Subject: Robot to carry samples between our laboratories

Hello,

Our porters walk blood and tissue samples between wards and laboratories all day. We want an indoor delivery robot to take over those trips. We plan for 200 a year, at a factory cost of about €12,000 each.

It carries 20 kg in a closed bay that takes our transport box, 320 x 240 mm and 250 mm high. The bay must keep dust out, lock, and open and close by itself. If it closes on a hand, it may not press with more than 100 N.

While driving it may be at most 600 mm wide, 850 mm long and 900 mm high, and it must turn round in a 1.2 m corridor. Two people lift it into a van, so keep it under 75 kg empty. It drives at 6 km/h and works an 8 hour shift. Overnight it charges from our 36 V chargers (42 V, 5 A). Our buildings have 5 degree ramps and door sills of 15 mm. It must cross both fully loaded, and stay parked on a ramp with the power off.

Patients walk in the same corridors. Near people it creeps at 0.3 m/s, and if it then runs into someone it must stop within 50 mm of the first touch. A bystander needs an emergency stop within easy reach. If the robot dies in a corridor, one person must be able to push it away and get the samples out.

Our mapping software needs a particular 16-beam lidar: 103 mm across, 72 mm high, 0.84 kg, with a 1/4-20 thread in the middle of its foot and two 4 mm dowel holes 88.9 mm apart. The outside is wiped with disinfectant daily.

Regards,
Hospital logistics

The designer's answer:

**What the corridor and the sill ask**

I budget 58 kg empty, but the pieces add up to about 66 kg, so I size everything for 86 kg laden, or 211 N a wheel on average. For bumps I take 3 g, 633 N on one wheel. A 5 degree ramp pulls with 86 x 9.81 x sin 5° = 74 N, which is little. The sill and the tight turn decide the drive.

**Four driven wheels instead of two and castors**

Two driven wheels with castors are the cheapest way to turn on the spot. But a 100 mm castor needs a push of 1.02 times its load to mount 15 mm. With half the weight on castors that is 430 N, and the driven pair grips with only 0.8 x 422 = 338 N. It would stall at our sill.

So all four wheels drive, 254 mm across on a 400 mm wheelbase and a 468 mm track, and the robot steers by the speed difference of its sides. On the spot, each tyre scrubs with 0.8 x 211 = 169 N. Wheelbase and track split that into 110 N along the wheel, or 14 N m. The heavier diagonal briefly needs about 20. A wheel climbing the 15 mm sill by its own torque needs 211 N x 60 mm = 12.6 N m.

Gear motors inside the body would take the 236 mm between the side plates that battery and drivers need. I use hub motors instead. An air gap 172 mm across and 32 mm long gives 15 N m at a shear of 10 kPa, and 35 N m at peak. At 125 rpm that is 6 km/h and 196 W. The current is 15 / 1.8 = 8.3 A, and the drivers give 15 A a motor.

**Keeping four tyres on the floor**

With rigid axles, an uneven floor unloads one wheel and skid steering suffers. Each wheel therefore hangs on a 160 mm arm milled from 6061, leading in front and trailing behind, with a coil spring and damper. Travel is 11 mm up and 8 mm down. With 22 mm up, a diving nose would bring the contact edge to 6 mm above the floor, and a 5 degree ramp rises 216 x tan 5° = 19 mm between axle and edge. The spring gives about 10 N/mm at the wheel, so 20 kg of cargo lowers the robot by 5 mm, and its rear by 7, as the bay lies 86 mm behind the middle. The 4 mm left there are barely enough for one wheel on the 15 mm sill, which asks about 4 mm of each spring, so the rear preload has to be worked out.

The tyre's middle stands 92 mm outside the arm's. At the arm's face the axle bends with 633 N x 73 mm = 46 N m. That is about 100 MPa in its flatted, hollow shank, which is easy for tempered 42CrMo4 (yield 650 or more). The same overhang twists the welded box that holds the pivots, so two ribs stand in each box between the arms.

**A folded chassis around the battery**

A welded tube frame would need brackets for every unit. A box of 2 mm S235 is both frame and mounting wall: a pan, two side plates and a cross plate, laser-cut, bent and welded. The same side plate serves left and right.

The 36 V, 30 Ah pack lies low in the middle and slides out at the rear. Above it an aluminium shelf carries drivers, contactor, fuses and converter, and spreads the drivers' heat. The deck lies at 350 mm, with the bay on top. A hatch under the cargo tub opens the way to the shelf.

**A lid that opens away from the user**

The user stands behind the robot. A lid hinged at the rear would stand between the user and the bay, so it hinges at the front, just behind the lidar. Two swan-neck arms lift it clear of the nose.

A self-locking worm gear motor turns the lid shaft. Two springs carry an estimated 4.1 of the lid's 4.8 N m. The arms sit in slip hubs that pass 2.5 N m together. The pinch at the tub's front edge, 45 mm from the hinge, is (2.5 + 0.7) / 0.045 = 71 N. On the nose, under the hood's front edge, a finger lies only about 30 mm from it: about 107 N. The same hubs let the lid be opened by hand.

The foam gasket, squeezed from 8 to 5.5 mm, resists with up to 33 N, which is more than this gentle drive can close. A servo-driven steel claw therefore catches the lid up to 4.5 mm high and draws it home. A cord behind the battery door opens the claw without power.

**Stopping on touch**

A foam contact edge, 536 mm wide, runs ahead of the front tyres. At 0.3 m/s it switches within 6 mm, and the robot runs on 15 mm in 50 ms. Four power-off brakes of 8 N m pull with 252 N, which takes another 15 mm: 36 mm in all.

The tyres can push with 0.8 x 86 x 9.81 = 675 N, so the bar behind the edge is sized for 700 N near one end. At its outer bolts that gives 700 N x 123 mm = 86 N m, and about 94 MPa in the 50 x 15 x 2 mm aluminium section, less the bolts' holes; 6063-T6 yields at about 170.

One stop button sits on a sloping ledge at the rear, and one on the brow, as someone in front would otherwise have to walk round. Each has two contacts, which drop two relays in series, and these cut all drives. A blue button on the other side of the brow opens the brakes from a supply with its own cells, so a dead robot can be pushed.

**Skin and tooling at 200 a year**

The cost aim decides here. If an injection mould for the nose costs €60,000, three years' robots pay €100 each for that piece alone. Rear shell, nose, lid and tub are therefore vacuum-formed from ABS in cheap tools and routed. The side panels are flat sheet, bent hot at the waist. Most brackets need little more than a laser and a press brake.

The hub shells and covers, 800 of each a year, justify gravity dies in A356. Axles, pins and bushes are turned. Motors' active parts, brakes, drivers, battery, sensors, dampers and gear motor are bought.

**Cables**

Each wheel has one 8 mm cable through its hollow axle. It enters the chassis by an oblong grommet, with a free loop for the arm's swing. The 36 V leads stay under the deck, and most data and 12 V leads rise through two deck grommets into the nose. The lidar's lead runs under the brow.

**Assembly and service**

The chassis is welded first. Then come suspension, wheels built on the bench, the power shelf, battery, deck, bulkheads and head frame. Side panels slide in from the rear. Most of the skin's screws are driven from the empty bay, and the rest at the seams and hems. Lidar, hatch, tub and lid follow. A wheel comes off by four screws, once its cable is freed at the driver under tub and hatch, and from its clip. The battery comes out behind the rear door, by a bar with two screws.

**Check against the brief**

- Width, length, height: met, with 536, 769 and 782 mm, and still met at 832 mm long with the rear edge. The open lid rises to about 1.2 m.
- Turning in 1.2 m: met. The corners sweep a circle of 990 mm.
- Mass: about 66 kg by estimate, 67 with the rear edge, under 75 but 9 over my own budget. To be weighed.
- Box and payload: met. The bay's flat floor is 336 x 254 mm inside its rounded edges, with 303 mm under the lid. Hatch and deck carry the 20 kg: at 3 g the 3 mm hatch bends over 236 mm with 35 N m, or 73 MPa, and 5052-H32 yields at 130 or more.
- Speed: met, 6 km/h at 125 rpm.
- Creeping near people: provided by the depth camera, to be tested. Its backup, the ultrasonic sensors, acts 0.72 m ahead of the contact edge, but down a 5 degree ramp a full-speed stop takes 0.75 m, so the speed there must be lowered.
- Shift: to be tested. 1,080 Wh allows 135 W on average. Electronics take about 47 W without the lamps, and the released brakes 40 W. Rolling takes 28 W at full speed if the tyres resist with 2 percent of the weight, before motor losses.
- Charging: 30 Ah / 5 A = 6 hours at full current, which fits a night. To be tested, since the blocking diode takes a little of the charger's voltage.
- Ramp parking: met. The brakes hold 252 N against 74 N.
- Sill and ramp: met by calculation. Torque is enough. The contact edge clears the floor by 45 mm at ride height, and by 45 - 11.2 - 216 x 19.6 / 400 = 23 mm with the nose fully dived and the rear fully extended. That is 8 mm more than the sill and 4 more than the ramp's 19. The 4 mm must also cover the squeeze of the tyres, to be tested under braking. The rear arms have the same travel, so an edge as low behind them clears as much.
- Stop within 50 mm: driving forward, 36 mm on the level by calculation, to be tested. Down a 5 degree ramp the brakes have only 178 N left, which would make 43 mm at 0.3 m/s, 3 more than the foam's stroke. So the computer, which reads the slope from the inertial unit, creeps at 0.25 m/s on more than 2 degrees downhill: 6 + 12.5 + 15 = 34 mm. Up to 2 degrees, 0.3 m/s takes 38 mm at most. In reverse and in turns: missed, as nothing at the rear or the sides senses a touch. The sides need a touch sensor within the 32 mm left on each. A second contact edge must go to the rear; as far out as the front one, it makes the robot 2 x 416 = 832 mm long and adds about 1.2 kg. Its carriers, which must pass under the rear shell, and its lead's way past the battery have to be worked out.
- Pinch force: 71 N at the tub by calculation, but missed at the nose with about 107 N. The hubs' torque or the hood's edge must change. To be tested.
- Emergency stop within easy reach: missed in part. The button on the brow, about 690 mm up, serves people in front. The one at the rear is only 338 mm above the floor, so a standing person must bend. Where a higher one fits there has to be worked out, as the lid and its finger recess take the rear from about 550 mm up.
- Opening, closing and locking by itself: provided, to be tested with the gasket at its stiffest.
- Pushing away and opening without power: provided. The push is to be tested. Turning it about its front axle asks 2 x 169 N x 0.4 m = 135 N m, or about 250 N sideways at the tail, which is hard for one person, so an aid for that must be worked out.
- Lidar: met. Its plate carries the 1/4-20 screw and both 4 mm dowels, 88.9 mm apart.
- Dust and disinfectant: to be tested on gasket and paint.
- Cost: not costed, so prices must be gathered before release. Sheet metal, formed shells and one side plate for both sides serve it.

Weak spots remain. From full speed the robot needs about 0.55 m to stop, which the foam can't give, so the sensors must slow it in time. The rear has no contact edge, so reversing relies on sensors and low speed. The short upward travel makes bumps harder, so the 3 g have to be measured at a sill. A tyre change means taking off the wheel and then its hub's cover.

Open points, not yet in the model that follows:

- Rear contact edge, touch sensors at the sides, a high stop button at the rear, a lid that pinches with less than 100 N at the nose too, and a lower top speed down ramps: no release without them, as people could be hurt.

design.py (build123d, millimetres) builds the pieces and their assembly, and ends with product, the parts list, where each made piece names the folder of its shop programs. Its other words: bodies: what moves as one, the first standing still; joins: how the copies of a body hold; joints: a tree, each at 0 in the pose drawn; after: joints that move first; holds_by: the pair that keeps a setting, or hand, or load; stops: copies that meet at the end of a range; loops: pins that close a linkage; rolls: how it runs on the floor; springs: their two ends; cables: drawn only; order: each copy with the way it comes from, and how far; show: about six seconds of the product at work; along: threaded on before the wire is fixed; carries: the load of its use; yearly: how many are made in a year; spec: the ratings, loads, sizes and flows of such a product; drives: what moves each axis; tools: tool points with their payload. Part 1 of 4:

FILE: design.py
"""Indoor sample delivery robot: four sprung hub motors under a cargo bay with a powered lid. x right, y forward, z up."""
from functools import cache
from math import atan2, cos, degrees, hypot, radians, sin, tan

from build123d import *


YEARLY = 200

# Running gear
WHEELBASE, TRACK = 400, 468  # the track leaves over 6 between tyre and skirt at full bump
TYRE_D, TYRE_W, TYRE_SHOULDER = 254, 64, 22
TREAD_BLOCKS, TREAD_GAP, TREAD_DEPTH = 24, 9, 5
CELL_D, CELL_R = 10, 109  # cored cells spring the solid tyre
TYRE_BORE, BEAD_SQUEEZE = 193, 1.5  # stretched over its rim and squeezed between the flanges
AXLE_Y, AXLE_Z = WHEELBASE / 2, TYRE_D / 2

# Skin
WALL, SEAM_GAP, DRAFT = 3, 1, 1.5
HEM_Z, WAIST_Z, TOP_Z = 128, 385, 656
WAIST_X, WAIST_R, UPPER_LEAN, LOWER_LEAN = 214, 100, 2, 8
REAR_Y, REAR_EDGE_R = -322, 8
LEDGE_Z, LEDGE_TIP_Y, LEDGE_TIP_Z, TAIL_LEAN = 357, -345, 319, 10
RECESS_X, RECESS_Y, RECESS_Z, RECESS_SLOPE = 196, -296, 553, 30
RIM_Z, FLAP_X, FLAP_Z, LID_DRAFT, LID_GAP = 659, 194, 606, 3, 4
CROWN_Z, CROWN_R, BEVEL_Z, BEVEL_ANGLE, EDGE_R = 745, 1300, 687, 36, 14
REAR_SEAM, FRONT_SEAM = -285, 115
NOSE_Y, NOSE_X, BROW_Y, BROW_SLOPE, CHEEK_ANGLE = 335, 165, 183, 30, 30
CHIN_Z, CHIN_LEAN, ARCH_Z, ARCH_HALF = 320, 9, 165, 18
GRILLE_L, GRILLE_W, GRILLE_V = 140, 6, (-70, -86, -102, -118, -134)  # air and sound slots in the chin
BOSS_D, BOSS_H, BOSS_BORE, BOSS_OFF = 16, 9, 5.6, 17
INSERT_L, INSERT_FLANGE = 8, (8, 1)  # the frame bears on each insert's flange, so a screw's preload never reaches the ABS
SHELL_BLOCK, PANEL_HOLE = (24, 25, 20), 5.5  # blocks of the end shells take their screws from the bay; M4 has room to set the seams
PANEL_BOSS_Z, SHELL_BLOCK_Z = (465, 615), (405, 535)
SEAM_BLOCK_Z = (175, 285)  # two more blocks tie each skirt's rear edge to ears of the chassis, beside the tyre
HEM_PITCH, HEM_V, HEM_HOLE = 80, -214, 6.6  # screws that hold the skirts clear of the tyres
SOLE_X, SOLE_V, CHIN_PITCH, CHIN_V = 103, 9.5, 200, -177  # screws that tie the hems of the end shells to the chassis

# Fittings of the end faces; v runs up a sloping facet from its crease
LAMP_Z, LAMP_L, LAMP_H, LAMP_PROUD = 439, 236, 36, 2
LAMP_BACK, LAMP_POCKET, LAMP_PILOT = (264, 48, 9), (224, 24, 10), (2.3, 7.5)
LAMP_SCREWS, LAMP_PLUG_X = [(-125, 0), (125, 0), (0, -18), (0, 18)], -60
CAMERA_Z, BEZEL_D, BEZEL_PROUD = 507, 30, 2
BARREL_D, BARREL_L, CAMERA_D, CAMERA_L, PANE_D, PANE_T, APERTURE, CAMERA_SET = 26, 20, 19, 30, 20, 1.5, 14, 13
STOP_D, STOP_HOLE = 30, 22.3  # IEC 60947-5-1 panel hole
SONAR_X, SONAR_V, SONAR_L, SONAR_H = 169, -18, 46, 20
FRONT_SONAR_X, SONAR_HOLE = 120, (42, 16)
DOOR_X, DOOR_V, DOOR_GAP, DOOR_R = 139, (-176, -12), 2, 4
LOCK_X, LOCK_V, LOCK_HEAD = 117, -108, 17
LOCK_D, LOCK_FLATS, LOCK_L, CAM_REACH, KEEPER, KEEPER_RAMP = 12, 10.6, 17, 28, (20, 72, 14), 30
DOOR_PIVOT_X, DOOR_PIVOT_W, DOOR_HINGE_V = -158, -11, (-65, -145)
LIDAR_Y, LIDAR_Z, LIDAR_D, LIDAR_H = 245, 710, 103, 72
LIDAR_HOLE, LIDAR_NOTCH, OUTLET_ANGLE, OUTLET = 106, (16, 60), 225, (9, 64, 9)  # the lidar's cable leaves its side and runs under the brow
LIDAR_DOWELS, LIDAR_THREAD, LIDAR_SCREW_L, LIDAR_SCREW_HOLE = 88.9, 6.35, 12.7, 7  # foot of 16-beam pucks: two dowels and a 1/4-20 screw
DIAMOND_D, DIAMOND_LAND, DIAMOND_W = 3.97, 1, 3  # one dowel has a 5/32 in diamond head, so the foot's holes may lie 0.16 off their pitch
DEPTH_CAMERA, DEPTH_PITCH, DEPTH_TILT, DEPTH_TAB_Z, DEPTH_SET = (90, 25, 25), 45, 35, 622, 18  # sees floor, feet and stair edges from 0.2 m ahead
DEPTH_WINDOW, DEPTH_WINDOW_Z, DEPTH_PANE = (104, 56, 8), 566, (116, 68, 10)
RELEASE_AT, RELEASE_TRAVEL = (95, -100), 3  # button on the brow that opens the brakes while it is held; the front stop button mirrors it

# Hub motor; z runs outward from the middle of the tyre
# A turn on the spot with 20 kg aboard asks 14 N m a wheel at a friction of 0.8, and 20 N m of the heavier diagonal.
# The air gap, 172 x 32, gives 15 N m at a shear of 10 kPa, and 35 N m at peak.
RIM_D, RIM_Z_END, FLANGE_D, FLANGE_T = 196, 28, 204, 4
ROTOR_D, GAP_D, STATOR_D, STATOR_BORE, STACK = 184, 172.6, 171, 139, 32
MAGNETS, COILS, SPOKES = 40, 36, 6
BEARING_BORE, BEARING_D, BEARING_W, BEARING_Z, INNER_RING_D = 20, 42, 12, (-25, 15), 27  # 6004
BALL_D, BALL_PCD = 6, 32
WAVE_GAP, SHIM_T = 1.5, 0.5  # a wave spring takes up the bearings' end play; a shim, chosen from 0.2 to 0.8, sets the brake's gap
HUB_BOSS_D, HUB_FLOOR, SEAL_D, SEAL_Z = 50, 24, 30, -34
SHANK_D, SHANK_FLAT, CABLE_BORE, COLLAR_D, CARRIER_BORE = 18, 7.5, 10.5, 26, 22
WHEEL_CABLE, PHASE_CORE, SIGNAL_CORES = 8, 2.3, 3.5  # 3 x 1.5 mm2, and 2 x 0.25 with 7 x 0.08 under a screen
WEB_Z, WEB_T, DRUM_BORE, KEY_W, KEY_L, KEY_DEPTH, KEY_Z = 3, 5, 132, 6, 14, 3.5, 7  # DIN 6885 A key
WEB_HOLE_D, WEB_HOLE_PCD, WEB_HOLES = 16, 110, 6
BEARING_SEAT, JOURNAL, KEY_SEAT = BEARING_D - 0.012, BEARING_BORE - 0.02, KEY_W - 0.02  # M7 for the turning rings (C3 play), g6 and P9
BOND_GAP, BRAKE_GAP = 0.06, 0.3  # play on a diameter for retaining compound, and air gap of the released brake
WINDOW_Z, WINDOW_L, WINDOW_W = -4.5, 12, 10  # the cable's cores leave the axle here
COVER_PCD, COVER_SCREWS, BRAKE_PCD, BRAKE_SCREWS = 190, 10, 70, 3
ORING_Z, ORING_GROOVE, ORING = -25, (ROTOR_D - 3.2, 2.8), (180, 2)
READER_ANGLE, READER_HOLES, BRAKE_LEAD_ANGLE, BRAKE_LEAD_D = 60, [(37, -6), (37, 6)], 300, 8

# Suspension
ARM_X, ARM_L, ARM_W, ARM_BOSS_R, ARM_TOP, ARM_SOLE = 142, 160, 38, 15, 19, 0.3 - SHANK_FLAT
BUMP, DROOP = 4, 3  # with the nose fully dived the contact edge still clears 23; a 5 degree ramp rises 19 under it
EYE_Y, EYE_Z, EYE_W, EYE_R, EYE_BORE, CLEVIS_W = 125, 30, 14, 9, 6.1, 30
TOP_EYE_D, TOP_EYE_W = 19, 10  # 21.5 over its corners: the M24 preload rings pass over it
PIN_D, PIN_L, PIN_THREAD, PIN_HEAD, PIN_FLATS, PIN_RELIEF = 12, 46.2, 15.5, (18, 4), 14, (6.2, 2)
PIN_HOLE, PIN_PILOT, WASHER_T = 9, 1.8, 1.6  # the pin's pilot sits in the side plate
BUSH_D, BUSH_L, BUSH_FLANGE = 16, 14, (22, 2.6)
CLAMP_L, CLAMP_T, CLAMP_PITCH = 50, 8, (22, 30)
DAMPER_L, SEAT_Z, SPRING_D, SPRING_WIRE, SPRING_FITTED, SPRING_FREE, SPRING_COILS = 165, 22, 34, 4, 80, 88, 5.5
PIVOT_Y = AXLE_Y - ARM_L
DAMPER_Y, DAMPER_TOP = PIVOT_Y + EYE_Y, AXLE_Z + EYE_Z + DAMPER_L
SHANK_END = ARM_X - ARM_W / 2 - TRACK / 2

# Chassis
SHEET, BOARD_T = 2, 1.6
FLOOR_Z, CHASSIS_X, CHASSIS_Y, DECK_Z = 100, 120, 277, 350
LIP_X, LIP_Z, PIVOT_BOX_Y, PIVOT_BOX_Z = 166, 304, PIVOT_Y + 18, (103, 157)
PIVOT_RIB_Y, PIVOT_RIB_CLIP, PIVOT_RIB_TAB, PIVOT_RIB_HOLE, PIVOT_RIB_PLAY = 19, 5, 16, 20, 0.2  # two ribs stand in each box between its arms
LIP_EDGE_Z, EDGE_BREAK = 333, 0.3  # cut edges that a hand meets under the hem are broken
SIDE_WINDOWS = [(180, 50, 15, (0, 303)), *(w for s in (-1, 1) for w in ((180, 88, 20, (s * 135, 214)), (56, 44, 12, (s * 228, 300))))]  # air leaves here
BATTERY, BATTERY_Z, BAR_X, BAR_Z, BAR_T = (170, 294, 110), 146, 103, 170, 3
PAD_D, PAD_H, PAD_SQUEEZE = 12, 7, 1  # four pads hold the pack down, and two press it against its bar
TOP_PADS, END_PAD_X = [(x, y) for y in (-140, 0) for x in (-45, 45)], 65
CROSS_Y, PLUG_Z, PLUG = BATTERY[1] + PAD_H - PAD_SQUEEZE - CHASSIS_Y, 200, (40, 14, 24)
SOCKET_PITCH, SOCKET_LEAD_IN, SOCKET_BUSH, SOCKET_LIFT = 70, 2, 11.5, 1.5  # the socket floats 1.5 in rubber bushes, more than the tray's play of 1
SWITCH_AT, CHARGE_AT, REAR_GROMMET_AT, FUSE_AT = (76, 292), (10, 290), (-62, 312), (40, 288)  # x, z on the rear plate
RESERVE, RESERVE_Y, RESERVE_PITCH = (80, 100, 32), 150, 60  # supply that opens the brakes when the battery is flat or out
FAN_Z, FAN_PITCH, SPEAKER_Z, SPEAKER_PITCH = 306, 50, 200, 76
SHELF_Z, SHELF_X, SHELF_Y, SHELF_TAB_Y, SHELF_SCREW_Z = 262, 102, (-222, 142), 120, 280
DRIVER_Y, DRIVER, DRIVER_PITCH, DRIVER_BODY = (-166, 28), (150, 97, 31), (138, 70), 124
ROW_Y, CONVERTER_X, BUS_X, CONTACTOR_X, FUSE_X = -69, -58, 0, 42, 84  # row of units between the drivers
UNIT_PITCH, CONVERTER_PITCH, EAR_T = 50, 63.5, 3
SHELF_GROMMET_AT, DIODE_AT, STUD_H, STUD_PITCH = (35, 105), (-45, 105), 52, 24
CHARGE_FUSE_AT, FUSE_HOLE = (-2, 90), 12.4  # the charging line's fuse hangs in the shelf, right behind the battery's socket
DECK_T, DECK_X, DECK_Y, DECK_SCREW_X = 3, 176, (-287, 305), 145
FOOT_HOLE, HEAD_FOOT_Y, DECK_GROMMETS = 22, (195, 263), [(-45, 150), (45, 150)]
GROMMET_HOLE, CLIP_X, CLIP_Y, CLIP_Z = 36, 106, 256, 215
HATCH, HATCH_Y, HATCH_GAP, HATCH_PITCH = (278, 318), -82, 1, (262, 300)  # service hatch under the tub
DECK_TOP = DECK_Z + DECK_T
DECK_SCREWS = [(s * DECK_SCREW_X, y) for y in (REAR_SEAM + FOOT_HOLE, FRONT_SEAM - FOOT_HOLE, *HEAD_FOOT_Y) for s in (-1, 1)]

# Bumper
# The contact edge is wider than the tyres. Its foot, 45 above the floor, meets a shoe, and clears a 40 mm step and a 12 degree ramp.
# From 0.3 m/s, laden, it switches within 6 mm, the robot runs 15 more in 50 ms and brakes in 15: 36 of the 40 mm that its 60 of foam give.
# Bar and horns bear 700 N on one end, from the front (all that the tyres can push) or from above (a foot, which then tips the robot).
EDGE_X, EDGE_H, EDGE_FOAM, EDGE_R_TIP, EDGE_RAIL = TRACK / 2 + TYRE_W / 2 + 2, 60, 60, 5, 7
EDGE_SCREW_X, EDGE_SCREW_ACCESS, EDGE_LEAD_X, EDGE_LEAD, EDGE_GROMMET = (-215, 0, 215), 9, -70, 5, 11
LEAD_CLIP_Z = (130, 280)  # two clips grip the edge's lead on the front plate
BUMPER_Y, BUMPER_Z, BUMPER_W, BUMPER_H, BUMPER_WALL, BUMPER_CAP = 334, 75, 15, 50, 2, (3, 12)  # back face and middle of a box section
BUMPER_X, BUMPER_PITCH, RIVET_NUT = EDGE_X - 2 - BUMPER_CAP[0], (270, 28), (7, 10, 6)  # the nut's body, length and thread
HORN_SHEET, HORN_TOE_Y, HORN_NECK_Z, HORN_EDGE = 3, 240, HEM_Z - 6, 12

# Cargo bay and latch
BAY_X, BAY_Y, BAY_R, BAY_DRAFT, TUB_Z = 195, (-240, 68), 35, 3, 653.5
TUB_X, TUB_Y, TUB_SCREW_X, TAB_W = 218, (-291, 112), 178, 28
# The gasket pushes back with 8.1 N m when shut, and the lid's drive and weight give 3.2. They bring the lid within 2.7 of its buffers at worst;
# its switch is set by its nuts to make at 3.5, and the claw, which catches the lid from 4.5, draws it home with 0.3 N m at most.
GASKET_T, GASKET_W, GASKET_OFF = 8, 8, 5  # dust seal of open-cell polyether foam, 3 kPa at most when squeezed to 5.5: 33 N in all
LID_BUFFER_D, LID_BUFFER_Y = (12, 10), REAR_SEAM + 4  # the shut lid lies on two rubber buffers, over the rear bulkhead's tabs
LATCH_Y, LATCH_Z, CLAW_T, CLAW_R, LATCH_SWING = -271, 614, 3, 18, 55
SERVO_X, SERVO_DROP, SERVO_PITCH, HORN_R = -25, 10, (10, 48), 14.5  # standard servo
CLAW_PIVOT, CLAW_PLAY, CLAW_REACH, CORD_R, CHEEK_T = 7, 0.1, 16, 22.5, 3
PIVOT_HEAD, PIVOT_SHOULDER, CLAW_WASHER = (11, 2.7), 4, (13, 0.5)  # DIN 923 M5x4: claw and washer keep 0.3 to 0.8 of end play
LATCH_SCREWS, LATCH_PLATE, STRIKER_PITCH, STRIKER_D = [(16, 577), (16, 612)], (26, 568, 623), 22, 5
STRIKER_PLATE, STRIKER_SCREW_PITCH, STRIKER_SHIM = (58, 16, 2), 42, 1  # screwed on from below; its shim, chosen from 0.5 to 2, sets the height
LID_SWITCH_X, LID_SWITCH_D, LID_SWITCH_L, LID_SWITCH_GAP, LID_SWITCH_HOLE = 55, 12, 50, 6.5, 16  # its face is sunk 1 under the tub's rim
RIB_W, RIB_H, RIB_Y = 66, 12, (-310, -296, -110)

# Head frame and lid drive
HEAD_X, HEAD_Y, HEAD_TOP = 125, (138, 300), 652
BRIDGE_W, BRIDGE_H, BRIDGE_PITCH, BRIDGE_SCREW_Z = 104, 24, 60, 637
HINGE_Y, HINGE_Z, LID_SWING, SHAFT_D = 157, 715, 90, 12
NECK_R, NECK_T, NECK_HUB_R, NECK_FOOT, NECK_HOLES = (56, 70), 12, 16, (-49, 21), [(-62.5, -42), (-62.5, 14)]
NECK_LEG, STOP_BAR_D, STOP_BAR_R = 12, 12, 33
# Two springs carry 4.1 of the shut lid's 4.8 N m, and leave 1 N m at most on its way. Two slip hubs pass 2.5 N m together, from the motor or to it:
# the lid stays where it is put, opens by hand, and closes on a finger at the hinge end with less than 75 N.
SLIP_D, SLIP_SPIGOT, SLIP_BOSS, SLIP_SCREW_Z, SHAFT_FLAT = 30, 16, (24, 12), 8, 5.5
TAIL_R, TAIL_ANGLE, TAIL_W, ANCHOR_AT, POST_D, POST_L, POST_GROOVE = 35, 8, 14, (150, 500), 6, 11.5, (4, 2)
BALANCE_D, BALANCE_WIRE, BALANCE_COILS, BALANCE_FREE = 11, 1.4, 72, 128
NECK_X = HEAD_X - SHEET - BUSH_FLANGE[1] - 0.4 - SLIP_BOSS[1] - NECK_T / 2
MOTOR_POST, MOTOR_POST_D, GEARBOX_T, MOTOR_HOLES = 16, 7.1, 34, [(y, z) for y in (-14, 14) for z in (12, -28)]
STUB_D, STUB_L, STUB_FLAT, FRAME_T = 10, 22, 4, 1.5
PEDESTAL_D, PEDESTAL_BORE, PEDESTAL_PCD = 100, 80, 90
PLATE_T, PLATE_SPIGOT, PLATE_BORE, PLATE_SCREW_ANGLES = 6, 13, 66, (65, 115)
COMPUTER_AT, COMPUTER, COMPUTER_PITCH = (240, 555), (105, 130, 55), (75, 75)  # VESA 75
ROUTER_AT, ROUTER, ROUTER_PITCH = (225, 530), (84, 74, 25), 60
BOARD_Y, BOARD, STANDOFF_H = 238, (200, 90), 12
IMU_AT, IMU_PITCH, ANTENNA_AT = (100, 160), 32, (112, 580)
BOARD_Z, BOARD_HOLES = DECK_Z + STANDOFF_H, [(x, s * y) for x, y in ((-95, 40), (0, 24), (95, 40)) for s in (-1, 1)]
PLUG_ROW = 37  # sockets of the safety board: column along x, rear or front row
PLUGS = {"stop": (-78, -1), "lid switch": (-60, -1), "rear sonar": (-42, -1), "rear lamp": (-24, -1), "pilot": (-4, -1), "fan": (20, -1), "drivers": (37, -1),
         "supply": (60, -1), "bumper": (-80, 1), "computer": (-60, 1), "front sonar": (-42, 1), "front lamp": (-24, 1), "servo": (12, 1), "lid motor": (46, 1),
         "contactor": (72, 1)}

# Standard fasteners
CLEAR = {3: 3.4, 4: 4.5, 5: 5.5, 6: 6.6, 8: 9}
PITCH = {3: 0.5, 4: 0.7, 5: 0.8, 6: 1, 8: 1.25}
HEADS = {"ISO4762": {3: (5.5, 3), 4: (7, 4), 5: (8.5, 5), 6: (10, 6)}, "ISO7380": {3: (5.7, 1.65), 4: (7.6, 2.2), 5: (9.5, 2.75)},
         "TAPPING": {2.9: (5.5, 2.4)}, "UNC": {LIDAR_THREAD: (9.5, 6.35)}}
DOWEL_HOLE, DOWEL_SLIP, DOWEL_DEPTH = 3.98, 4.2, 6  # 4 m6 pins: reamed to press, drilled to slip
BLIND = {3: (10, 12), 4: (11, 13)}  # depth of thread and of drill
CLINCH = {3: (4.2, 6.3, 1.5), 4: (5.4, 7.9, 2), 5: (6.4, 8.7, 2)}  # shank, body, height

SIDES = (-1, 1)
CORNERS = {"front left": (-1, 1), "front right": (1, 1), "rear left": (-1, -1), "rear right": (1, -1)}
CUT = Mode.SUBTRACT
UP = (Align.CENTER, Align.CENTER, Align.MIN)


def slope(angle):
    return tan(radians(angle))


def polar(r, angle):
    return r * cos(radians(angle)), r * sin(radians(angle))


def ring_of(pcd, count, start=0):
    return [polar(pcd / 2, start + 360 * k / count) for k in range(count)]


def grid(dx, dy, at=(0, 0)):
    return [(at[0] + i * dx / 2, at[1] + j * dy / 2) for i in SIDES for j in SIDES]


def pair(dx, at=(0, 0)):
    return [(at[0] + i * dx / 2, at[1]) for i in SIDES]


def half_width(z):
    return WAIST_X + (z - WAIST_Z) * slope(UPPER_LEAN if z > WAIST_Z else LOWER_LEAN)


def facing(at, way, x=None):
    """A place whose z points along way."""
    return Location(Plane(origin=at, z_dir=way, x_dir=x))


def across(y):
    """The upright plane at y, with x and z as its own axes."""
    return Plane.XZ.offset(-y)


def block(xs, ys, zs, mode=Mode.ADD):
    with Locations([tuple(sum(span) / 2 for span in (xs, ys, zs))]):
        Box(*(abs(b - a) for a, b in (xs, ys, zs)), mode=mode)


def disc(d, z0, z1, mode=Mode.ADD):
    with Locations((0, 0, z0)):
        Cylinder(d / 2, z1 - z0, align=UP, mode=mode)


def pierce(plane, points, d, reach=SHEET + 1):
    """Holes square to a plane, reach deep to both sides of it."""
    with Locations(plane), Locations(*points):
        Cylinder(d / 2, 2 * reach, mode=CUT)


def blind_thread(size, z):
    """A tapped hole that rises from z."""
    for d, depth in zip((size, size - PITCH[size]), BLIND[size]):
        disc(d, z, z + depth, CUT)


def outline(*points, r=0):
    """A polygon with its corners rounded by r, or by the third number of a point."""
    with BuildSketch() as sketch:
        Polygon(*(p[:2] for p in points), align=None)
        for p in points:
            if radius := p[2] if len(p) > 2 else r:
                fillet(sketch.vertices().sort_by_distance((*p[:2], 0))[0], radius)
    return sketch.sketch


def pane(w, h, r, at=(0, 0)):
    """A window with round corners; with r = h / 2, a slot."""
    with BuildSketch() as sketch, Locations(at):
        SlotOverall(w, h) if 2 * r >= h else RectangleRounded(w, h, r)
    return sketch.sketch


def bent(points, t=SHEET, r=None):
    """Section of a bent sheet whose middle runs through points, with inside radius r (one thickness as a rule)."""
    spots, r = [Vector(*p) for p in points], r or t
    ways = [(b - a).normalized() for a, b in zip(spots, spots[1:])]
    lefts = [Vector(-w.Y, w.X) for w in ways]
    mitres = [lefts[0], *((a + b) / (1 + a.dot(b)) for a, b in zip(lefts, lefts[1:])), lefts[-1]]
    turns = [0, *(1 if a.cross(b).Z > 0 else -1 for a, b in zip(ways, ways[1:])), 0]
    faces = [[(*tuple(p + m * (s * t / 2))[:2], turn and (r if turn == s else r + t)) for p, m, turn in zip(spots, mitres, turns)] for s in SIDES]
    return outline(*faces[0], *faces[1][::-1])


def turned(*points):
    """Half section (radius, z) of a piece that is round about z."""
    return Plane.XZ * outline(*points)


def thread(d, at, way, length, male=False, pitch=None):
    start = Vector(at)
    return {"male": male, "d": d, "pitch": pitch or PITCH[d], "from": list(start), "to": list(start + Vector(way) * length)}


# Faces of the skin that carry fittings; z points outward
REAR_FACE = Plane((0, REAR_Y, 0), (1, 0, 0), (0, -1, 0))
FRONT_FACE = Plane((0, NOSE_Y, 0), (-1, 0, 0), (0, 1, 0))
LEDGE = Plane((0, (REAR_Y + LEDGE_TIP_Y) / 2, (LEDGE_Z + LEDGE_TIP_Z) / 2), (1, 0, 0), (0, LEDGE_TIP_Z - LEDGE_Z, REAR_Y - LEDGE_TIP_Y))
TAIL = Plane((0, LEDGE_TIP_Y, LEDGE_TIP_Z), (1, 0, 0), (0, -1, -slope(TAIL_LEAN)))
CHIN = Plane((0, NOSE_Y, CHIN_Z), (-1, 0, 0), (0, 1, -slope(CHIN_LEAN)))
BROW = Plane((0, BROW_Y, CROWN_Z - (BROW_Y - FRONT_SEAM) * slope(DRAFT)), (-1, 0, 0), (0, slope(BROW_SLOPE), 1))
SOLE = Plane((0, REAR_SEAM, HEM_Z), (1, 0, 0), (0, -slope(DRAFT), -1))
SKIRT = Plane((WAIST_X, 0, WAIST_Z), (0, 1, 0), (1, 0, -slope(LOWER_LEAN)))


# ---------------------------------------------------------------- skin

def flank(side, lean, taper=0, y=0):
    """Outer face of a side wall that tapers forward (or back, if negative) from y."""
    return Plane((side * WAIST_X, y, WAIST_Z), z_dir=(side * cos(radians(lean)), slope(taper), -sin(radians(lean))))


def bevel(side, taper=0):
    """The large chamfer along the top."""
    return Plane((side * half_width(TOP_Z), FRONT_SEAM, BEVEL_Z), z_dir=(side * cos(radians(BEVEL_ANGLE)), slope(taper), sin(radians(BEVEL_ANGLE))))


def cheek(side):
    return Plane((side * NOSE_X, NOSE_Y, 0), (0, 0, 1), (side, slope(CHEEK_ANGLE), 0))


@cache
def rear_form(inset):
    """The rear shell as a full body, inset from its show face and run on past its trim lines."""
    past, high, low = 12, TOP_Z + 35, HEM_Z - 60
    with BuildPart() as form:
        with BuildSketch(across(REAR_SEAM + past)) as section:
            right = [(half_width(z), z) for z in (HEM_Z, WAIST_Z, high)]
            Polygon(*right, *[(-x, z) for x, z in right[::-1]], align=None)
            offset(amount=past * slope(DRAFT) - inset, kind=Kind.INTERSECTION)
            hem, waist, top = section.vertices().group_by(Axis.Y)
            fillet(hem + top, EDGE_R - inset)
            fillet([section.vertices().sort_by_distance(v)[0] for v in waist], WAIST_R - inset)
        extrude(amount=90, taper=DRAFT)
        with BuildSketch(Plane.YZ) as profile:
            Polygon((REAR_Y, high + 60), (REAR_Y, LEDGE_Z), (LEDGE_TIP_Y, LEDGE_TIP_Z), (LEDGE_TIP_Y + (LEDGE_TIP_Z - low) * slope(TAIL_LEAN), low), (0, low),
                    (0, high + 60), align=None)
            offset(amount=-inset, kind=Kind.INTERSECTION)
            fillet(profile.vertices().sort_by(Axis.X)[0], 10 - inset)
            fillet(profile.vertices().sort_by_distance((REAR_Y, LEDGE_Z, 0))[0], 6 + inset)
        extrude(amount=TRACK, both=True, mode=Mode.INTERSECT)
        edges = [e for face in form.faces() if face.normal_at().Y < -0.5 for e in face.edges()]
        fillet([e for e in edges if sum(e.is_same(other) for other in edges) == 1], REAR_EDGE_R - inset)
        add(finger_recess(inset), mode=CUT)
    return form.part


def finger_recess(inset):
    """The room behind the lid's flap, between the corner posts."""
    walls = [Plane((0, RECESS_Y, 0), z_dir=(0, 1, 0)), Plane((0, REAR_Y, RECESS_Z), z_dir=(0, 1, -slope(RECESS_SLOPE))),
             *(Plane((s * RECESS_X, REAR_Y, 0), z_dir=(s, slope(DRAFT), 0)) for s in SIDES)]
    with BuildPart() as room:
        block((-TRACK, TRACK), (REAR_Y - 20, 0), (LAMP_Z, CROWN_Z))
        for wall in walls:
            split(bisect_by=wall.offset(-WALL), keep=Keep.BOTTOM)
        offset(amount=WALL + inset, kind=Kind.ARC)
    return room.part


def window(plane, sketch):
    extrude(plane.offset(-WALL / 2) * sketch, amount=WALL / 2 + 1, both=True, mode=CUT)


DOOR_H, DOOR_MIDDLE = DOOR_V[1] - DOOR_V[0], (0, sum(DOOR_V) / 2)
LAMP_HOLE, CAMERA_HOLE = (LAMP_L + 0.6, LAMP_H + 0.6), BARREL_D + 0.4
DOOR_HOLE = (2 * (DOOR_X + DOOR_GAP), DOOR_H + 2 * DOOR_GAP, DOOR_R + DOOR_GAP)
SOLE_SCREWS, CHIN_SCREWS, RELEASE_SPOT = pair(2 * SOLE_X, (0, SOLE_V)), pair(CHIN_PITCH, (0, CHIN_V)), (-RELEASE_AT[0], RELEASE_AT[1])


def end_face_windows(face, facet, sonar_x):
    window(face, pane(*LAMP_HOLE, LAMP_H, (0, LAMP_Z)))
    pierce(face, [(0, CAMERA_Z)], CAMERA_HOLE, WALL + 1)
    for side in SIDES:
        window(facet, pane(*SONAR_HOLE, SONAR_H, (side * sonar_x, SONAR_V)))


def make_rear_shell():
    with BuildPart() as shell:
        add(rear_form(0))
        add(rear_form(WALL), mode=CUT)
        block((-TRACK, TRACK), (-TRACK, REAR_SEAM), (0, TOP_Z), Mode.INTERSECT)
        end_face_windows(REAR_FACE, TAIL, SONAR_X)
        window(TAIL, pane(*DOOR_HOLE, DOOR_MIDDLE))
        pierce(LEDGE, [(0, 0)], STOP_HOLE, WALL + 1)
        pierce(SOLE, SOLE_SCREWS, HEM_HOLE, WALL + 1)
    return shell.part


@cache
def nose_form(inset):
    """The nose as a full body, inset from its show face and run on past its trim lines."""
    facets = [FRONT_FACE, CHIN, Plane((0, FRONT_SEAM, CROWN_Z), z_dir=(0, slope(DRAFT), 1)),
              Plane((0, FRONT_SEAM, HEM_Z - 25), z_dir=(0, slope(LID_DRAFT), -1)), BROW]
    for side in SIDES:
        facets += [flank(side, UPPER_LEAN, DRAFT, FRONT_SEAM), flank(side, LOWER_LEAN, DRAFT, FRONT_SEAM), bevel(side, DRAFT), cheek(side)]
    with BuildPart() as form:
        block((-TRACK, TRACK), (FRONT_SEAM - 30, NOSE_Y), (0, 2 * CROWN_Z))
        for facet in facets:
            split(bisect_by=facet.offset(-EDGE_R), keep=Keep.BOTTOM)
        offset(amount=EDGE_R - inset, kind=Kind.ARC)
    return form.part


def make_nose():
    with BuildPart() as nose:
        add(nose_form(0))
        add(nose_form(WALL), mode=CUT)
        block((-TRACK, TRACK), (FRONT_SEAM, TRACK), (HEM_Z, 2 * CROWN_Z), Mode.INTERSECT)
        block((-TRACK, TRACK), (0, AXLE_Y + ARCH_HALF), (0, ARCH_Z), CUT)  # passes over the front axles
        end_face_windows(FRONT_FACE, CHIN, FRONT_SONAR_X)
        for v in GRILLE_V:
            window(CHIN, pane(GRILLE_L, GRILLE_W, GRILLE_W, (0, v)))
        pierce(Plane.XY.offset(LIDAR_Z), [(0, LIDAR_Y)], LIDAR_HOLE, LIDAR_H)
        with BuildSketch(Plane.XY.offset(LIDAR_Z)), Locations((0, LIDAR_Y)):
            with PolarLocations(LIDAR_NOTCH[1] / 2, 1, OUTLET_ANGLE):
                SlotCenterToCenter(LIDAR_NOTCH[1], LIDAR_NOTCH[0])
        extrude(amount=LIDAR_H, mode=CUT)
        window(FRONT_FACE, pane(*DEPTH_WINDOW, (0, DEPTH_WINDOW_Z)))
        pierce(BROW, [RELEASE_SPOT, RELEASE_AT], STOP_HOLE, WALL + 1)
        pierce(CHIN, CHIN_SCREWS, HEM_HOLE, WALL + 1)
    return nose.part


@cache
def lid_form(inset):
    """The lid as a full body, inset from its show face and run on past its trim lines."""
    facets = [Plane((0, REAR_Y, RIM_Z), z_dir=(0, -1, slope(LID_DRAFT))), Plane((0, FRONT_SEAM + 35, RIM_Z), z_dir=(0, 1, slope(LID_DRAFT))),
              Plane((0, 0, FLAP_Z - 35), z_dir=(0, 0, -1))]
    for side in SIDES:
        facets += [Plane((side * half_width(TOP_Z), 0, RIM_Z), z_dir=(side, 0, slope(LID_DRAFT))), bevel(side)]
    with BuildPart() as form:
        with BuildSketch(Plane.YZ), Locations((FRONT_SEAM, CROWN_Z - CROWN_R)):
            Circle(CROWN_R - EDGE_R)
        extrude(amount=TRACK, both=True)
        for facet in facets:
            split(bisect_by=facet.offset(-EDGE_R), keep=Keep.BOTTOM)
        offset(amount=EDGE_R - inset, kind=Kind.ARC)
    return form.part


def make_lid():
    with BuildPart() as lid:
        add(lid_form(0))
        add(lid_form(WALL), mode=CUT)
        block((-TRACK, TRACK), (-TRACK, FRONT_SEAM - LID_GAP), (FLAP_Z, 2 * CROWN_Z), Mode.INTERSECT)
        for side in SIDES:
            block((side * FLAP_X, side * TRACK), (-TRACK, TRACK), (0, RIM_Z), CUT)
    return lid.part


HEM_SCREWS = pair(HEM_PITCH, (0, HEM_V))


def make_right_panel():
    kink = (LOWER_LEAN - UPPER_LEAN) / 2
    inward = [polar(WALL / 2, 180 - LOWER_LEAN), polar(WALL / 2 / cos(radians(kink)), 180 - UPPER_LEAN - kink), polar(WALL / 2, 180 - UPPER_LEAN)]
    middle = [(half_width(z) + dx, z + dz) for z, (dx, dz) in zip((HEM_Z, WAIST_Z, TOP_Z), inward)]
    arch_v = (ARCH_Z - WAIST_Z) / cos(radians(LOWER_LEAN))
    with BuildPart() as panel:
        extrude(across(FRONT_SEAM - SEAM_GAP) * bent(middle, WALL, WAIST_R - WALL), amount=FRONT_SEAM - REAR_SEAM - 2 * SEAM_GAP, dir=(0, -1, 0))
        window(SKIRT, pane(2 * ARCH_HALF, 100, 12, (-AXLE_Y, arch_v - 50)))  # way of the rear axle
        pierce(SKIRT, HEM_SCREWS, HEM_HOLE, WALL + 1)
    return panel.part


def make_left_panel():
    with BuildPart() as panel:
        add(make_right_panel())
        mirror(about=Plane.YZ, mode=Mode.REPLACE)
    return panel.part


def make_boss():
    """Bonded inside a panel; takes a flanged heat-set insert."""
    with BuildPart() as boss:
        disc(BOSS_D, 0, BOSS_H)
        chamfer(boss.edges().filter_by(GeomType.CIRCLE).sort_by(Axis.Z)[-1], 0.5)
        Hole(BOSS_BORE / 2)
    return boss.part


def make_shell_block():
    """Its slanted end is bonded inside an end shell, or its square end inside a skirt; z = 0 takes a flanged heat-set insert."""
    length, high, deep = SHELL_BLOCK
    with BuildPart() as shell_block:
        extrude(Plane.XZ * outline((-length / 2, -deep), (length / 2 - deep * slope(DRAFT), -deep), (length / 2, 0), (-length / 2, 0)),
                amount=high / 2, both=True)
        Hole(BOSS_BORE / 2)
    return shell_block.part


def double_d(grow):
    """Section of the cam lock's barrel, whose flats keep it from turning."""
    with BuildSketch() as sketch:
        Circle(LOCK_D / 2 + grow)
        Rectangle(LOCK_FLATS + 2 * grow, 2 * LOCK_D, mode=Mode.INTERSECT)
    return sketch.sketch


def make_door():
    with BuildPart() as door:
        extrude(pane(2 * DOOR_X, DOOR_H, DOOR_R, DOOR_MIDDLE), amount=-WALL)
        window(Plane.XY, Pos(LOCK_X, LOCK_V) * double_d(0.15))
    return door.part


def make_keeper():
    """The door shuts against its front; the lock's cam rides up a ramp and lies behind it."""
    width, length, high = KEEPER
    top = length / 2 - high / slope(KEEPER_RAMP)
    with BuildPart() as keeper:
        extrude(Plane.YZ * outline((-length / 2, 0), (length / 2, 0), (top, high), (-top, high)), amount=width / 2, both=True)
    return keeper.part


def make_lock_cam():
    with BuildPart() as cam:
        with BuildSketch():
            with Locations((CAM_REACH / 2 - 4, 0)):
                SlotOverall(CAM_REACH + 8, 16)
            Rectangle(6.2, 6.2, mode=CUT)
        extrude(amount=SHEET)
    return cam.part


def make_diffuser():
    """z points outward; z = 0 lies on the inside of the shell."""
    with BuildPart() as diffuser:
        extrude(pane(*LAMP_BACK[:2], 6), amount=-LAMP_BACK[2])
        extrude(pane(LAMP_L, LAMP_H, LAMP_H), amount=WALL + LAMP_PROUD)
        fillet(diffuser.faces().sort_by(Axis.Z)[-1].edges(), LAMP_PROUD)
        extrude(Plane.XY.offset(-LAMP_BACK[2]) * pane(*LAMP_POCKET[:2], LAMP_H), amount=LAMP_POCKET[2], mode=CUT)
        with Locations(*LAMP_SCREWS):
            disc(LAMP_PILOT[0], -LAMP_BACK[2], LAMP_PILOT[1] - LAMP_BACK[2], CUT)
    return diffuser.part


def bare_board(size, holes):
    with BuildPart() as board:
        extrude(pane(*size, 3), amount=BOARD_T)
        with Locations(*holes):
            Hole(1.6)
    return board.part


def make_lamp_board():
    return bare_board(LAMP_BACK[:2], LAMP_SCREWS)


def make_safety_board():
    return bare_board(BOARD, BOARD_HOLES)


def make_bezel():
    """Holds a pane and a bullet camera; z = 0 lies on the outside of the shell."""
    barrel, bore, seat = BARREL_D / 2, CAMERA_D / 2 + 0.05, PANE_D / 2 + 0.15
    with BuildPart() as bezel:
        revolve(turned((bore + 0.5, -BARREL_L), (barrel - 0.5, -BARREL_L), (barrel, 0.5 - BARREL_L), (barrel, 0), (BEZEL_D / 2, 0), (BEZEL_D / 2, 1),
                       (BEZEL_D / 2 - 1, BEZEL_PROUD), (seat, BEZEL_PROUD), (seat, BEZEL_PROUD - PANE_T), (APERTURE / 2, BEZEL_PROUD - PANE_T),
                       (APERTURE / 2, -1), (bore, -1), (bore, 0.5 - BARREL_L)))
        pierce(across(barrel), [(0, -CAMERA_SET)], 3, 5)
    return bezel.part


# ---------------------------------------------------------------- hub motor

def make_tyre():
    bore, bead, half = TYRE_BORE / 2, FLANGE_D / 2 + 1, TYRE_W / 2
    root = AXLE_Z - TREAD_DEPTH
    with BuildPart() as tyre:
        side = [(bore, RIM_Z_END + BEAD_SQUEEZE), (bead, RIM_Z_END + BEAD_SQUEEZE), (bead + 1.5, half), (AXLE_Z, half, TYRE_SHOULDER)]
        revolve(turned(*[(p[0], -p[1], *p[2:]) for p in side], *side[::-1]))
        with PolarLocations(CELL_R, TREAD_BLOCKS):
            Cylinder(CELL_D / 2, TYRE_W, mode=CUT)
        groove = extrude(turned((root, 2), (AXLE_Z + 2, 2), (AXLE_Z + 2, half), (root - 7, half), (root, 10)), amount=TREAD_GAP / 2, both=True,
                         mode=Mode.PRIVATE)
        with PolarLocations(0, TREAD_BLOCKS, 90 / TREAD_BLOCKS):
            add(groove, mode=CUT)
        with PolarLocations(0, TREAD_BLOCKS, -90 / TREAD_BLOCKS):
            add(groove, rotation=(180, 0, 0), mode=CUT)
    return tyre.part


HUB_FACE, ROTOR_END = RIM_Z_END + FLANGE_T, STACK / 2 + 1
HUB_DISH = [(ROTOR_D / 2 + 2, HUB_FACE), (ROTOR_D / 2 - 2, RIM_Z_END, 3), (HUB_BOSS_D / 2 + 5, RIM_Z_END, 3), (HUB_BOSS_D / 2 + 1, HUB_FACE, 3)]


def spokes():
    """Ribs across the dish of the hub shell."""
    flank = [(8, RIM_Z_END - 1), (8, RIM_Z_END), (5.5, RIM_Z_END, 2), (4, HUB_FACE - 1, 1)]
    section = Plane.YZ.offset(HUB_BOSS_D / 2) * outline(*flank, *[(-p[0], *p[1:]) for p in flank[::-1]])
    with PolarLocations(0, SPOKES, 180 / SPOKES):
        add(extrude(section, amount=(ROTOR_D - HUB_BOSS_D) / 2 + 2, dir=(1, 0, 0), mode=Mode.PRIVATE))


def make_hub_shell():
    rim, bore, seat, boss, end = RIM_D / 2, ROTOR_D / 2, BEARING_SEAT / 2, HUB_BOSS_D / 2, BEARING_Z[1] + BEARING_W
    with BuildPart() as shell:
        revolve(turned((0, end + 1), (seat - 4.5, end + 1), (seat - 3, end), (seat, end), (seat, BEARING_Z[1] + 0.5), (seat + 0.5, BEARING_Z[1]),
                       (boss, BEARING_Z[1]), (boss + 0.5, HUB_FLOOR, 1), (bore - 3, HUB_FLOOR, 3), (bore - 2.5, ROTOR_END), (bore, ROTOR_END),
                       (bore, 1.5 - RIM_Z_END), (bore + 0.6, -RIM_Z_END), (rim - 0.5, -RIM_Z_END), (rim, 1.5 - RIM_Z_END), (rim, RIM_Z_END),
                       (FLANGE_D / 2, RIM_Z_END), (FLANGE_D / 2, HUB_FACE - 1), (FLANGE_D / 2 - 1, HUB_FACE), *HUB_DISH, (0, HUB_FACE)))
        spokes()
        with PolarLocations(COVER_PCD / 2, COVER_SCREWS):
            blind_thread(3, -RIM_Z_END)
        pierce(Plane.XY.offset(RIM_Z_END), ring_of(BRAKE_PCD, BRAKE_SCREWS), CLEAR[3], 5)
    return shell.part


SPIGOT_END, BOSS_END = 6 - RIM_Z_END, BEARING_Z[0] + BEARING_W


def make_hub_cover():
    spigot, seat, seal, boss = ROTOR_D / 2 - 0.03, BEARING_SEAT / 2, SEAL_D / 2, HUB_BOSS_D / 2
    floor, (groove_d, groove_w) = -RIM_Z_END, ORING_GROOVE
    with BuildPart() as cover:
        revolve(turned((seal + 0.5, SEAL_Z), (boss - 2, SEAL_Z), (boss, -HUB_FACE), (FLANGE_D / 2 - 1, -HUB_FACE), (FLANGE_D / 2, 1 - HUB_FACE),
                       (FLANGE_D / 2, -RIM_Z_END), (spigot, -RIM_Z_END), (spigot, ORING_Z - groove_w / 2), (groove_d / 2, ORING_Z - groove_w / 2),
                       (groove_d / 2, ORING_Z + groove_w / 2), (spigot, ORING_Z + groove_w / 2), (spigot, SPIGOT_END - 0.5), (spigot - 0.5, SPIGOT_END),
                       (spigot - 6, SPIGOT_END), (spigot - 7, floor, 2), (boss + 3.5, floor, 2), (boss + 3, BOSS_END - 6), (boss, BOSS_END - 6),
                       (boss, BOSS_END - 0.5), (boss - 0.5, BOSS_END), (seat + 0.5, BOSS_END), (seat, BOSS_END - 0.5), (seat, BEARING_Z[0]),
                       (seat - 3, BEARING_Z[0]), (seat - 3, BEARING_Z[0] - 0.5), (seal - 1.5, BEARING_Z[0] - 0.5), (seal - 1.5, SEAL_Z + 7), (seal, SEAL_Z + 7),
                       (seal, SEAL_Z + 0.5)))
        with PolarLocations(COVER_PCD / 2, COVER_SCREWS):
            Hole(CLEAR[3] / 2, depth=TYRE_W)
    return cover.part


AXLE_END, BORE_END, COLLAR_Z, CARRIER_END = BEARING_Z[1] + BEARING_W, -1, BOSS_END + WAVE_GAP, BEARING_Z[1] - SHIM_T


def make_axle():
    """The clamp's flat and the key face +x, the cable's window -x."""
    shank, journal, seat = SHANK_D / 2, JOURNAL / 2, (CARRIER_BORE - BOND_GAP) / 2
    with BuildPart() as axle:
        revolve(turned((CABLE_BORE / 2, SHANK_END + 0.6), (CABLE_BORE / 2 + 0.35, SHANK_END), (shank - 0.5, SHANK_END), (shank, SHANK_END + 0.5),
                       (shank, SEAL_Z - 4), (journal, SEAL_Z - 2), (journal, COLLAR_Z), (COLLAR_D / 2, COLLAR_Z), (COLLAR_D / 2, WEB_Z), (seat, WEB_Z),
                       (seat, CARRIER_END - 0.7), (seat - 0.4, CARRIER_END - 0.3), (journal, CARRIER_END - 0.3), (journal, AXLE_END - 0.5),
                       (journal - 0.5, AXLE_END), (0, AXLE_END), (0, BORE_END + CABLE_BORE / 2 * slope(20)), (CABLE_BORE / 2, BORE_END)))
        block((SHANK_FLAT, SHANK_D), (-SHANK_D, SHANK_D), (SHANK_END, SHANK_END + ARM_W), CUT)
        with BuildSketch(Plane.YZ.offset(CARRIER_BORE / 2 - KEY_DEPTH)), Locations((0, KEY_Z)):
            SlotOverall(KEY_L, KEY_SEAT, rotation=90)
        extrude(amount=KEY_W, mode=CUT)
        with BuildSketch(Plane.YZ), Locations((0, WINDOW_Z)):
            SlotOverall(WINDOW_L, WINDOW_W, rotation=90)
        extrude(amount=-COLLAR_D, mode=CUT)
    return axle.part


READER_SCREWS = [tuple(Vector(*p).rotate(Axis.Z, READER_ANGLE))[:2] for p in READER_HOLES]
KEYWAY_TOP, BRAKE_Z, WEB_OPENINGS = CARRIER_BORE / 2 + 2.8, WEB_Z + WEB_T, ring_of(WEB_HOLE_PCD, WEB_HOLES, 180 / WEB_HOLES)


def make_stator_carrier():
    """Keyed and bonded to the axle, between its collar and the shim of the outer bearing."""
    bore, drum, back = CARRIER_BORE / 2, (STATOR_BORE - BOND_GAP) / 2, -STACK / 2
    with BuildPart() as carrier:
        revolve(turned((bore + 0.5, WEB_Z), (DRUM_BORE / 2, WEB_Z), (DRUM_BORE / 2, back - 1.5), (DRUM_BORE / 2 + 0.5, back - 2), (drum + 2.5, back - 2),
                       (drum + 2.5, back), (drum, back), (drum, BRAKE_Z - 1), (drum - 0.5, BRAKE_Z), (bore + 8, BRAKE_Z), (bore + 8, CARRIER_END - 1),
                       (bore + 7.5, CARRIER_END - 0.5), (bore + 2, CARRIER_END - 0.5), (bore + 2, CARRIER_END), (bore, CARRIER_END), (bore, WEB_Z + 0.5)))
        block((0, KEYWAY_TOP), (-KEY_W / 2, KEY_W / 2), (0, STACK), CUT)
        web = Plane.XY.offset(WEB_Z)
        pierce(web, ring_of(BRAKE_PCD, BRAKE_SCREWS), CLEAR[3], WEB_T + 1)
        pierce(web, READER_SCREWS, 3, WEB_T + 1)
        pierce(web, [polar(BRAKE_PCD / 2, BRAKE_LEAD_ANGLE)], BRAKE_LEAD_D, WEB_T + 1)
        pierce(web, WEB_OPENINGS, WEB_HOLE_D, WEB_T + 1)
    return carrier.part


# ---------------------------------------------------------------- suspension

def arm_profile():
    """Side view of a suspension arm, from its pivot to the axle."""
    tip, heel = ARM_L + CLAMP_L / 2, ARM_L - CLAMP_L / 2
    return outline((-ARM_BOSS_R, -ARM_BOSS_R, ARM_BOSS_R - 0.5), (20, -ARM_BOSS_R, 20), (heel - 10, ARM_SOLE, 20), (tip, ARM_SOLE), (tip, ARM_TOP, 5),
                   (EYE_Y + EYE_R + 2, ARM_TOP, 9), (EYE_Y + EYE_R, EYE_Z + EYE_R, EYE_R - 1), (EYE_Y - EYE_R + 2, EYE_Z + EYE_R, EYE_R - 1),
                   (EYE_Y - 25, ARM_TOP, 12), (-ARM_BOSS_R, ARM_TOP, ARM_BOSS_R))


ARM_HOLE_D, ARM_HOLES = 17, [(y, 3.5) for y in (26, 48, 70, 92)]  # lightening holes
CLAMP_HOLES = grid(*CLAMP_PITCH, (0, ARM_L))

def make_arm():
    with BuildPart() as arm:
        extrude(Plane.YZ * arm_profile(), amount=ARM_W / 2, both=True)
        pierce(Plane.YZ, ARM_HOLES, ARM_HOLE_D, ARM_W)
        pierce(Plane.YZ, [(ARM_L, 0)], SHANK_D, ARM_W)
        block((-ARM_W, ARM_W), (ARM_L - SHANK_D / 2, ARM_L + SHANK_D / 2), (-SHANK_D, 0), CUT)
        for xs in ((-ARM_W, -CLEVIS_W / 2), (-EYE_W / 2 - 0.2, EYE_W / 2 + 0.2), (CLEVIS_W / 2, ARM_W)):
            block(xs, (0, ARM_L), (ARM_TOP, ARM_L), CUT)
        for side in SIDES:
            with Locations(facing((side * ARM_W / 2, 0, 0), (side, 0, 0))):
                CounterSinkHole(BUSH_D / 2, BUSH_D / 2 + 0.5, ARM_W, 90)
        pierce(Plane.YZ, [(EYE_Y, EYE_Z)], EYE_BORE, ARM_W)
        pierce(Plane.XY, CLAMP_HOLES, 6, ARM_TOP + 1)
    return arm.part


def make_axle_clamp():
    with BuildPart() as clamp:
        extrude(pane(ARM_W, CLAMP_L, 4), amount=CLAMP_T)
        with GridLocations(*CLAMP_PITCH, 2, 2):
            Hole(CLEAR[6] / 2)
    return clamp.part


def make_bush():
    """Flanged bush of the arm pivots and the lid shaft."""
    bore, seat, (flange_d, flange_t) = PIN_D / 2, BUSH_D / 2 + 0.025, BUSH_FLANGE
    with BuildPart() as bush:
        revolve(turned((bore, -BUSH_L), (seat - 0.4, -BUSH_L), (seat, 1 - BUSH_L), (seat, 0), (flange_d / 2, 0), (flange_d / 2, flange_t),
                       (bore + 0.4, flange_t), (bore, flange_t - 0.4)))
    return bush.part


def make_pin():
    """Shoulder pin of the arm pivots and the upper damper eyes; z = 0 is the shoulder."""
    shank, pilot, (head_d, head_t), (relief_d, relief_w) = PIN_D / 2 - 0.04, PIN_HOLE / 2 - 0.02, PIN_HEAD, PIN_RELIEF
    with BuildPart() as pin:
        revolve(turned((0, -PIN_THREAD), (3.2, -PIN_THREAD), (4, 0.8 - PIN_THREAD), (4, -PIN_PILOT - relief_w), (relief_d / 2, -PIN_PILOT - relief_w),
                       (relief_d / 2, -PIN_PILOT), (pilot, -PIN_PILOT), (pilot, 0), (shank - 0.3, 0), (shank, 0.3),
                       (shank, PIN_L), (head_d / 2, PIN_L), (head_d / 2, PIN_L + head_t - 0.5), (head_d / 2 - 0.5, PIN_L + head_t), (0, PIN_L + head_t)))
        for side in SIDES:
            block((side * PIN_FLATS / 2, side * head_d), (-head_d, head_d), (PIN_L, PIN_L + head_t), CUT)
    return pin.part


EYE_SPACER, EYE_SPACER_L, EYE_SPIGOT, EYE_SEAT = (20, PIN_D + 0.2), ARM_X - CHASSIS_X - TOP_EYE_W / 2 - 0.4, TOP_EYE_W / 2 - 0.5, 15


def make_eye_spacer():
    """Pressed into the damper's upper eye, it runs on the pin and keeps the damper midway between the plates."""
    (outside, bore), spigot = EYE_SPACER, EYE_SEAT / 2 + 0.045
    with BuildPart() as spacer:
        revolve(turned((bore / 2, -EYE_SPIGOT), (spigot - 0.5, -EYE_SPIGOT), (spigot, 0.5 - EYE_SPIGOT), (spigot, 0), (outside / 2, 0),
                       (outside / 2, EYE_SPACER_L), (bore / 2, EYE_SPACER_L)))
    return spacer.part


def make_spring():
    with BuildPart() as spring:
        disc(SPRING_D, 0, SPRING_FITTED)
        Hole(SPRING_D / 2 - SPRING_WIRE)
    return spring.part


# ---------------------------------------------------------------- chassis

HALF = SHEET / 2
INSIDE_X = CHASSIS_X - SHEET
TRAY_X, TRAY_L = BATTERY[0] / 2 + 1 + SHEET, CROSS_Y + CHASSIS_Y - SHEET
HATCH_SCREWS = grid(*HATCH_PITCH, (0, HATCH_Y))
FAN_SCREWS, SPEAKER_SCREWS = grid(FAN_PITCH, FAN_PITCH, (0, FAN_Z)), pair(SPEAKER_PITCH, (0, SPEAKER_Z))
FLANGE_HOLES_Y, CABLE_SLOT, CABLE_SLOT_Z = sorted({abs(y) for _, y in DECK_SCREWS}), (26, 52, 12), AXLE_Z + 8
BAR_SCREWS, SOCKET_SCREWS = pair(2 * BAR_X, (0, BAR_Z)), pair(SOCKET_PITCH, (0, PLUG_Z))
RESERVE_SCREWS, BUMPER_SCREWS = pair(RESERVE_PITCH, (0, RESERVE_Y)), grid(*BUMPER_PITCH)
DRAINS, DRAIN_D = grid(2 * ARM_W, 2 * AXLE_Y), 8


def seam_seat(side, z):
    """Where the insert of a skirt's block lies on an ear of the rear plate: x points away from the skirt, z to the rear."""
    inward = Vector(-side * SKIRT.z_dir.X, 0, -SKIRT.z_dir.Z)
    return facing(Vector(side * half_width(z), SHEET - CHASSIS_Y, z) + inward * (WALL + SHELL_BLOCK[0] / 2), (0, -1, 0), inward)


def make_chassis_pan():
    """Floor with the rear and front plates bent up from it; the rear plate's ears reach through the side plates to the skirts."""
    end, top, floor = CHASSIS_Y - HALF, DECK_Z - 4, FLOOR_Z + HALF
    rear, front = across(-end), across(end)
    with BuildPart() as pan:
        extrude(Plane.YZ * bent([(-end, top), (-end, floor), (end, floor), (end, top)]), amount=INSIDE_X, both=True)
        extrude(rear * pane(BATTERY[0] + 3, BATTERY[2] + 2, 2, (0, BATTERY_Z + BATTERY[2] / 2 + 0.5)), amount=SHEET, both=True, mode=CUT)
        pierce(rear, BAR_SCREWS, CLINCH[5][0])
        pierce(rear, [SWITCH_AT], STOP_HOLE)
        pierce(rear, [CHARGE_AT], 16.4)
        pierce(rear, [FUSE_AT], FUSE_HOLE)
        pierce(rear, [REAR_GROMMET_AT], GROMMET_HOLE)
        pierce(front, FAN_SCREWS, CLINCH[4][0])
        pierce(front, SPEAKER_SCREWS, CLEAR[4])
        for z in (FAN_Z, SPEAKER_Z):
            for rise, length in ((-20, 30), (-10, 50), (0, 56), (10, 50), (20, 30)):
                extrude(front * pane(length, 7, 7, (0, z + rise)), amount=SHEET, both=True, mode=CUT)
        pierce(Plane.XY.offset(floor), DRAINS, DRAIN_D)
        pierce(Plane.XY.offset(floor), RESERVE_SCREWS, CLEAR[4])
        for z in SEAM_BLOCK_Z:
            tip = [(half_width(edge) - 2 * WALL, edge, 4) for edge in (z - TAB_W / 2, z + TAB_W / 2)]
            ear = outline((INSIDE_X - 2, tip[0][1]), *tip, (INSIDE_X - 2, tip[1][1]))
            for side, face in zip(SIDES, (Plane((0, -end, 0), (-1, 0, 0), (0, 1, 0)), rear)):
                extrude(face * ear, amount=HALF, both=True)
                pierce(Plane(seam_seat(side, z)), [(0, 0)], PANEL_HOLE)
    return pan.part


def lip_relief():
    """The lip keeps its full depth only at the dampers."""
    end, low = CHASSIS_Y + 5, LIP_Z - 5
    right = [(DAMPER_Y - 40, LIP_EDGE_Z, 10), (DAMPER_Y - 18, LIP_Z), (DAMPER_Y + 18, LIP_Z), (DAMPER_Y + 40, LIP_EDGE_Z, 10), (end, LIP_EDGE_Z), (end, low)]
    return outline(*right, *[(-p[0], *p[1:]) for p in right[::-1]])


def make_side_plate():
    """Wall, deck flange and damper lip; drawn for the right, and turned round for the left."""
    wall, lip = Plane.YZ.offset(CHASSIS_X - HALF), Plane.YZ.offset(LIP_X - HALF)
    section = [(CHASSIS_X - HALF, FLOOR_Z), (CHASSIS_X - HALF, DECK_Z - HALF), (LIP_X - HALF, DECK_Z - HALF), (LIP_X - HALF, LIP_Z)]
    with BuildPart() as plate:
        extrude(Plane.XZ * bent(section), amount=CHASSIS_Y, both=True)
        pierce(wall, pair(2 * PIVOT_Y, (0, AXLE_Z)) + pair(2 * DAMPER_Y, (0, DAMPER_TOP)), PIN_HOLE)
        pierce(lip, pair(2 * DAMPER_Y, (0, DAMPER_TOP)), PIN_D)
        pierce(wall, pair(2 * SHELF_TAB_Y, (0, SHELF_SCREW_Z)), CLEAR[4])
        for at in pair(WHEELBASE, (0, CABLE_SLOT_Z)):
            extrude(wall * pane(*CABLE_SLOT, at), amount=SHEET, both=True, mode=CUT)
        for opening in SIDE_WINDOWS:
            extrude(wall * pane(*opening), amount=SHEET, both=True, mode=CUT)
        with Locations(*((CHASSIS_X, side * CHASSIS_Y, z) for side in SIDES for z in SEAM_BLOCK_Z)):
            Box(3 * SHEET, 2 * SHEET + 0.2, TAB_W + 0.4, mode=CUT)  # the rear plate's ears lie in these notches
        extrude(lip * lip_relief(), amount=SHEET, both=True, mode=CUT)
        pierce(Plane.XY.offset(DECK_Z), [(DECK_SCREW_X, s * y) for y in FLANGE_HOLES_Y for s in SIDES], CLINCH[5][0])
        pierce(Plane.XY.offset(DECK_Z), [(x, s * y) for x, y in HATCH_SCREWS if x > 0 for s in SIDES], CLINCH[4][0])
    return plate.part


def make_pivot_box():
    low, high, web = PIVOT_BOX_Z[0] + HALF, PIVOT_BOX_Z[1] - HALF, LIP_X - HALF
    with BuildPart() as box:
        extrude(Plane.XZ * bent([(CHASSIS_X, low), (web, low), (web, high), (CHASSIS_X, high)]), amount=PIVOT_BOX_Y, both=True)
        pierce(Plane.YZ.offset(web), pair(2 * PIVOT_Y, (0, AXLE_Z)), PIN_D)
        with Locations(*((web, side * PIVOT_RIB_Y, AXLE_Z) for side in SIDES)):
            Box(2 * SHEET, SHEET + PIVOT_RIB_PLAY, PIVOT_RIB_TAB + 2 * PIVOT_RIB_PLAY, mode=CUT)  # the ribs' tabs lie in these slots
    return box.part
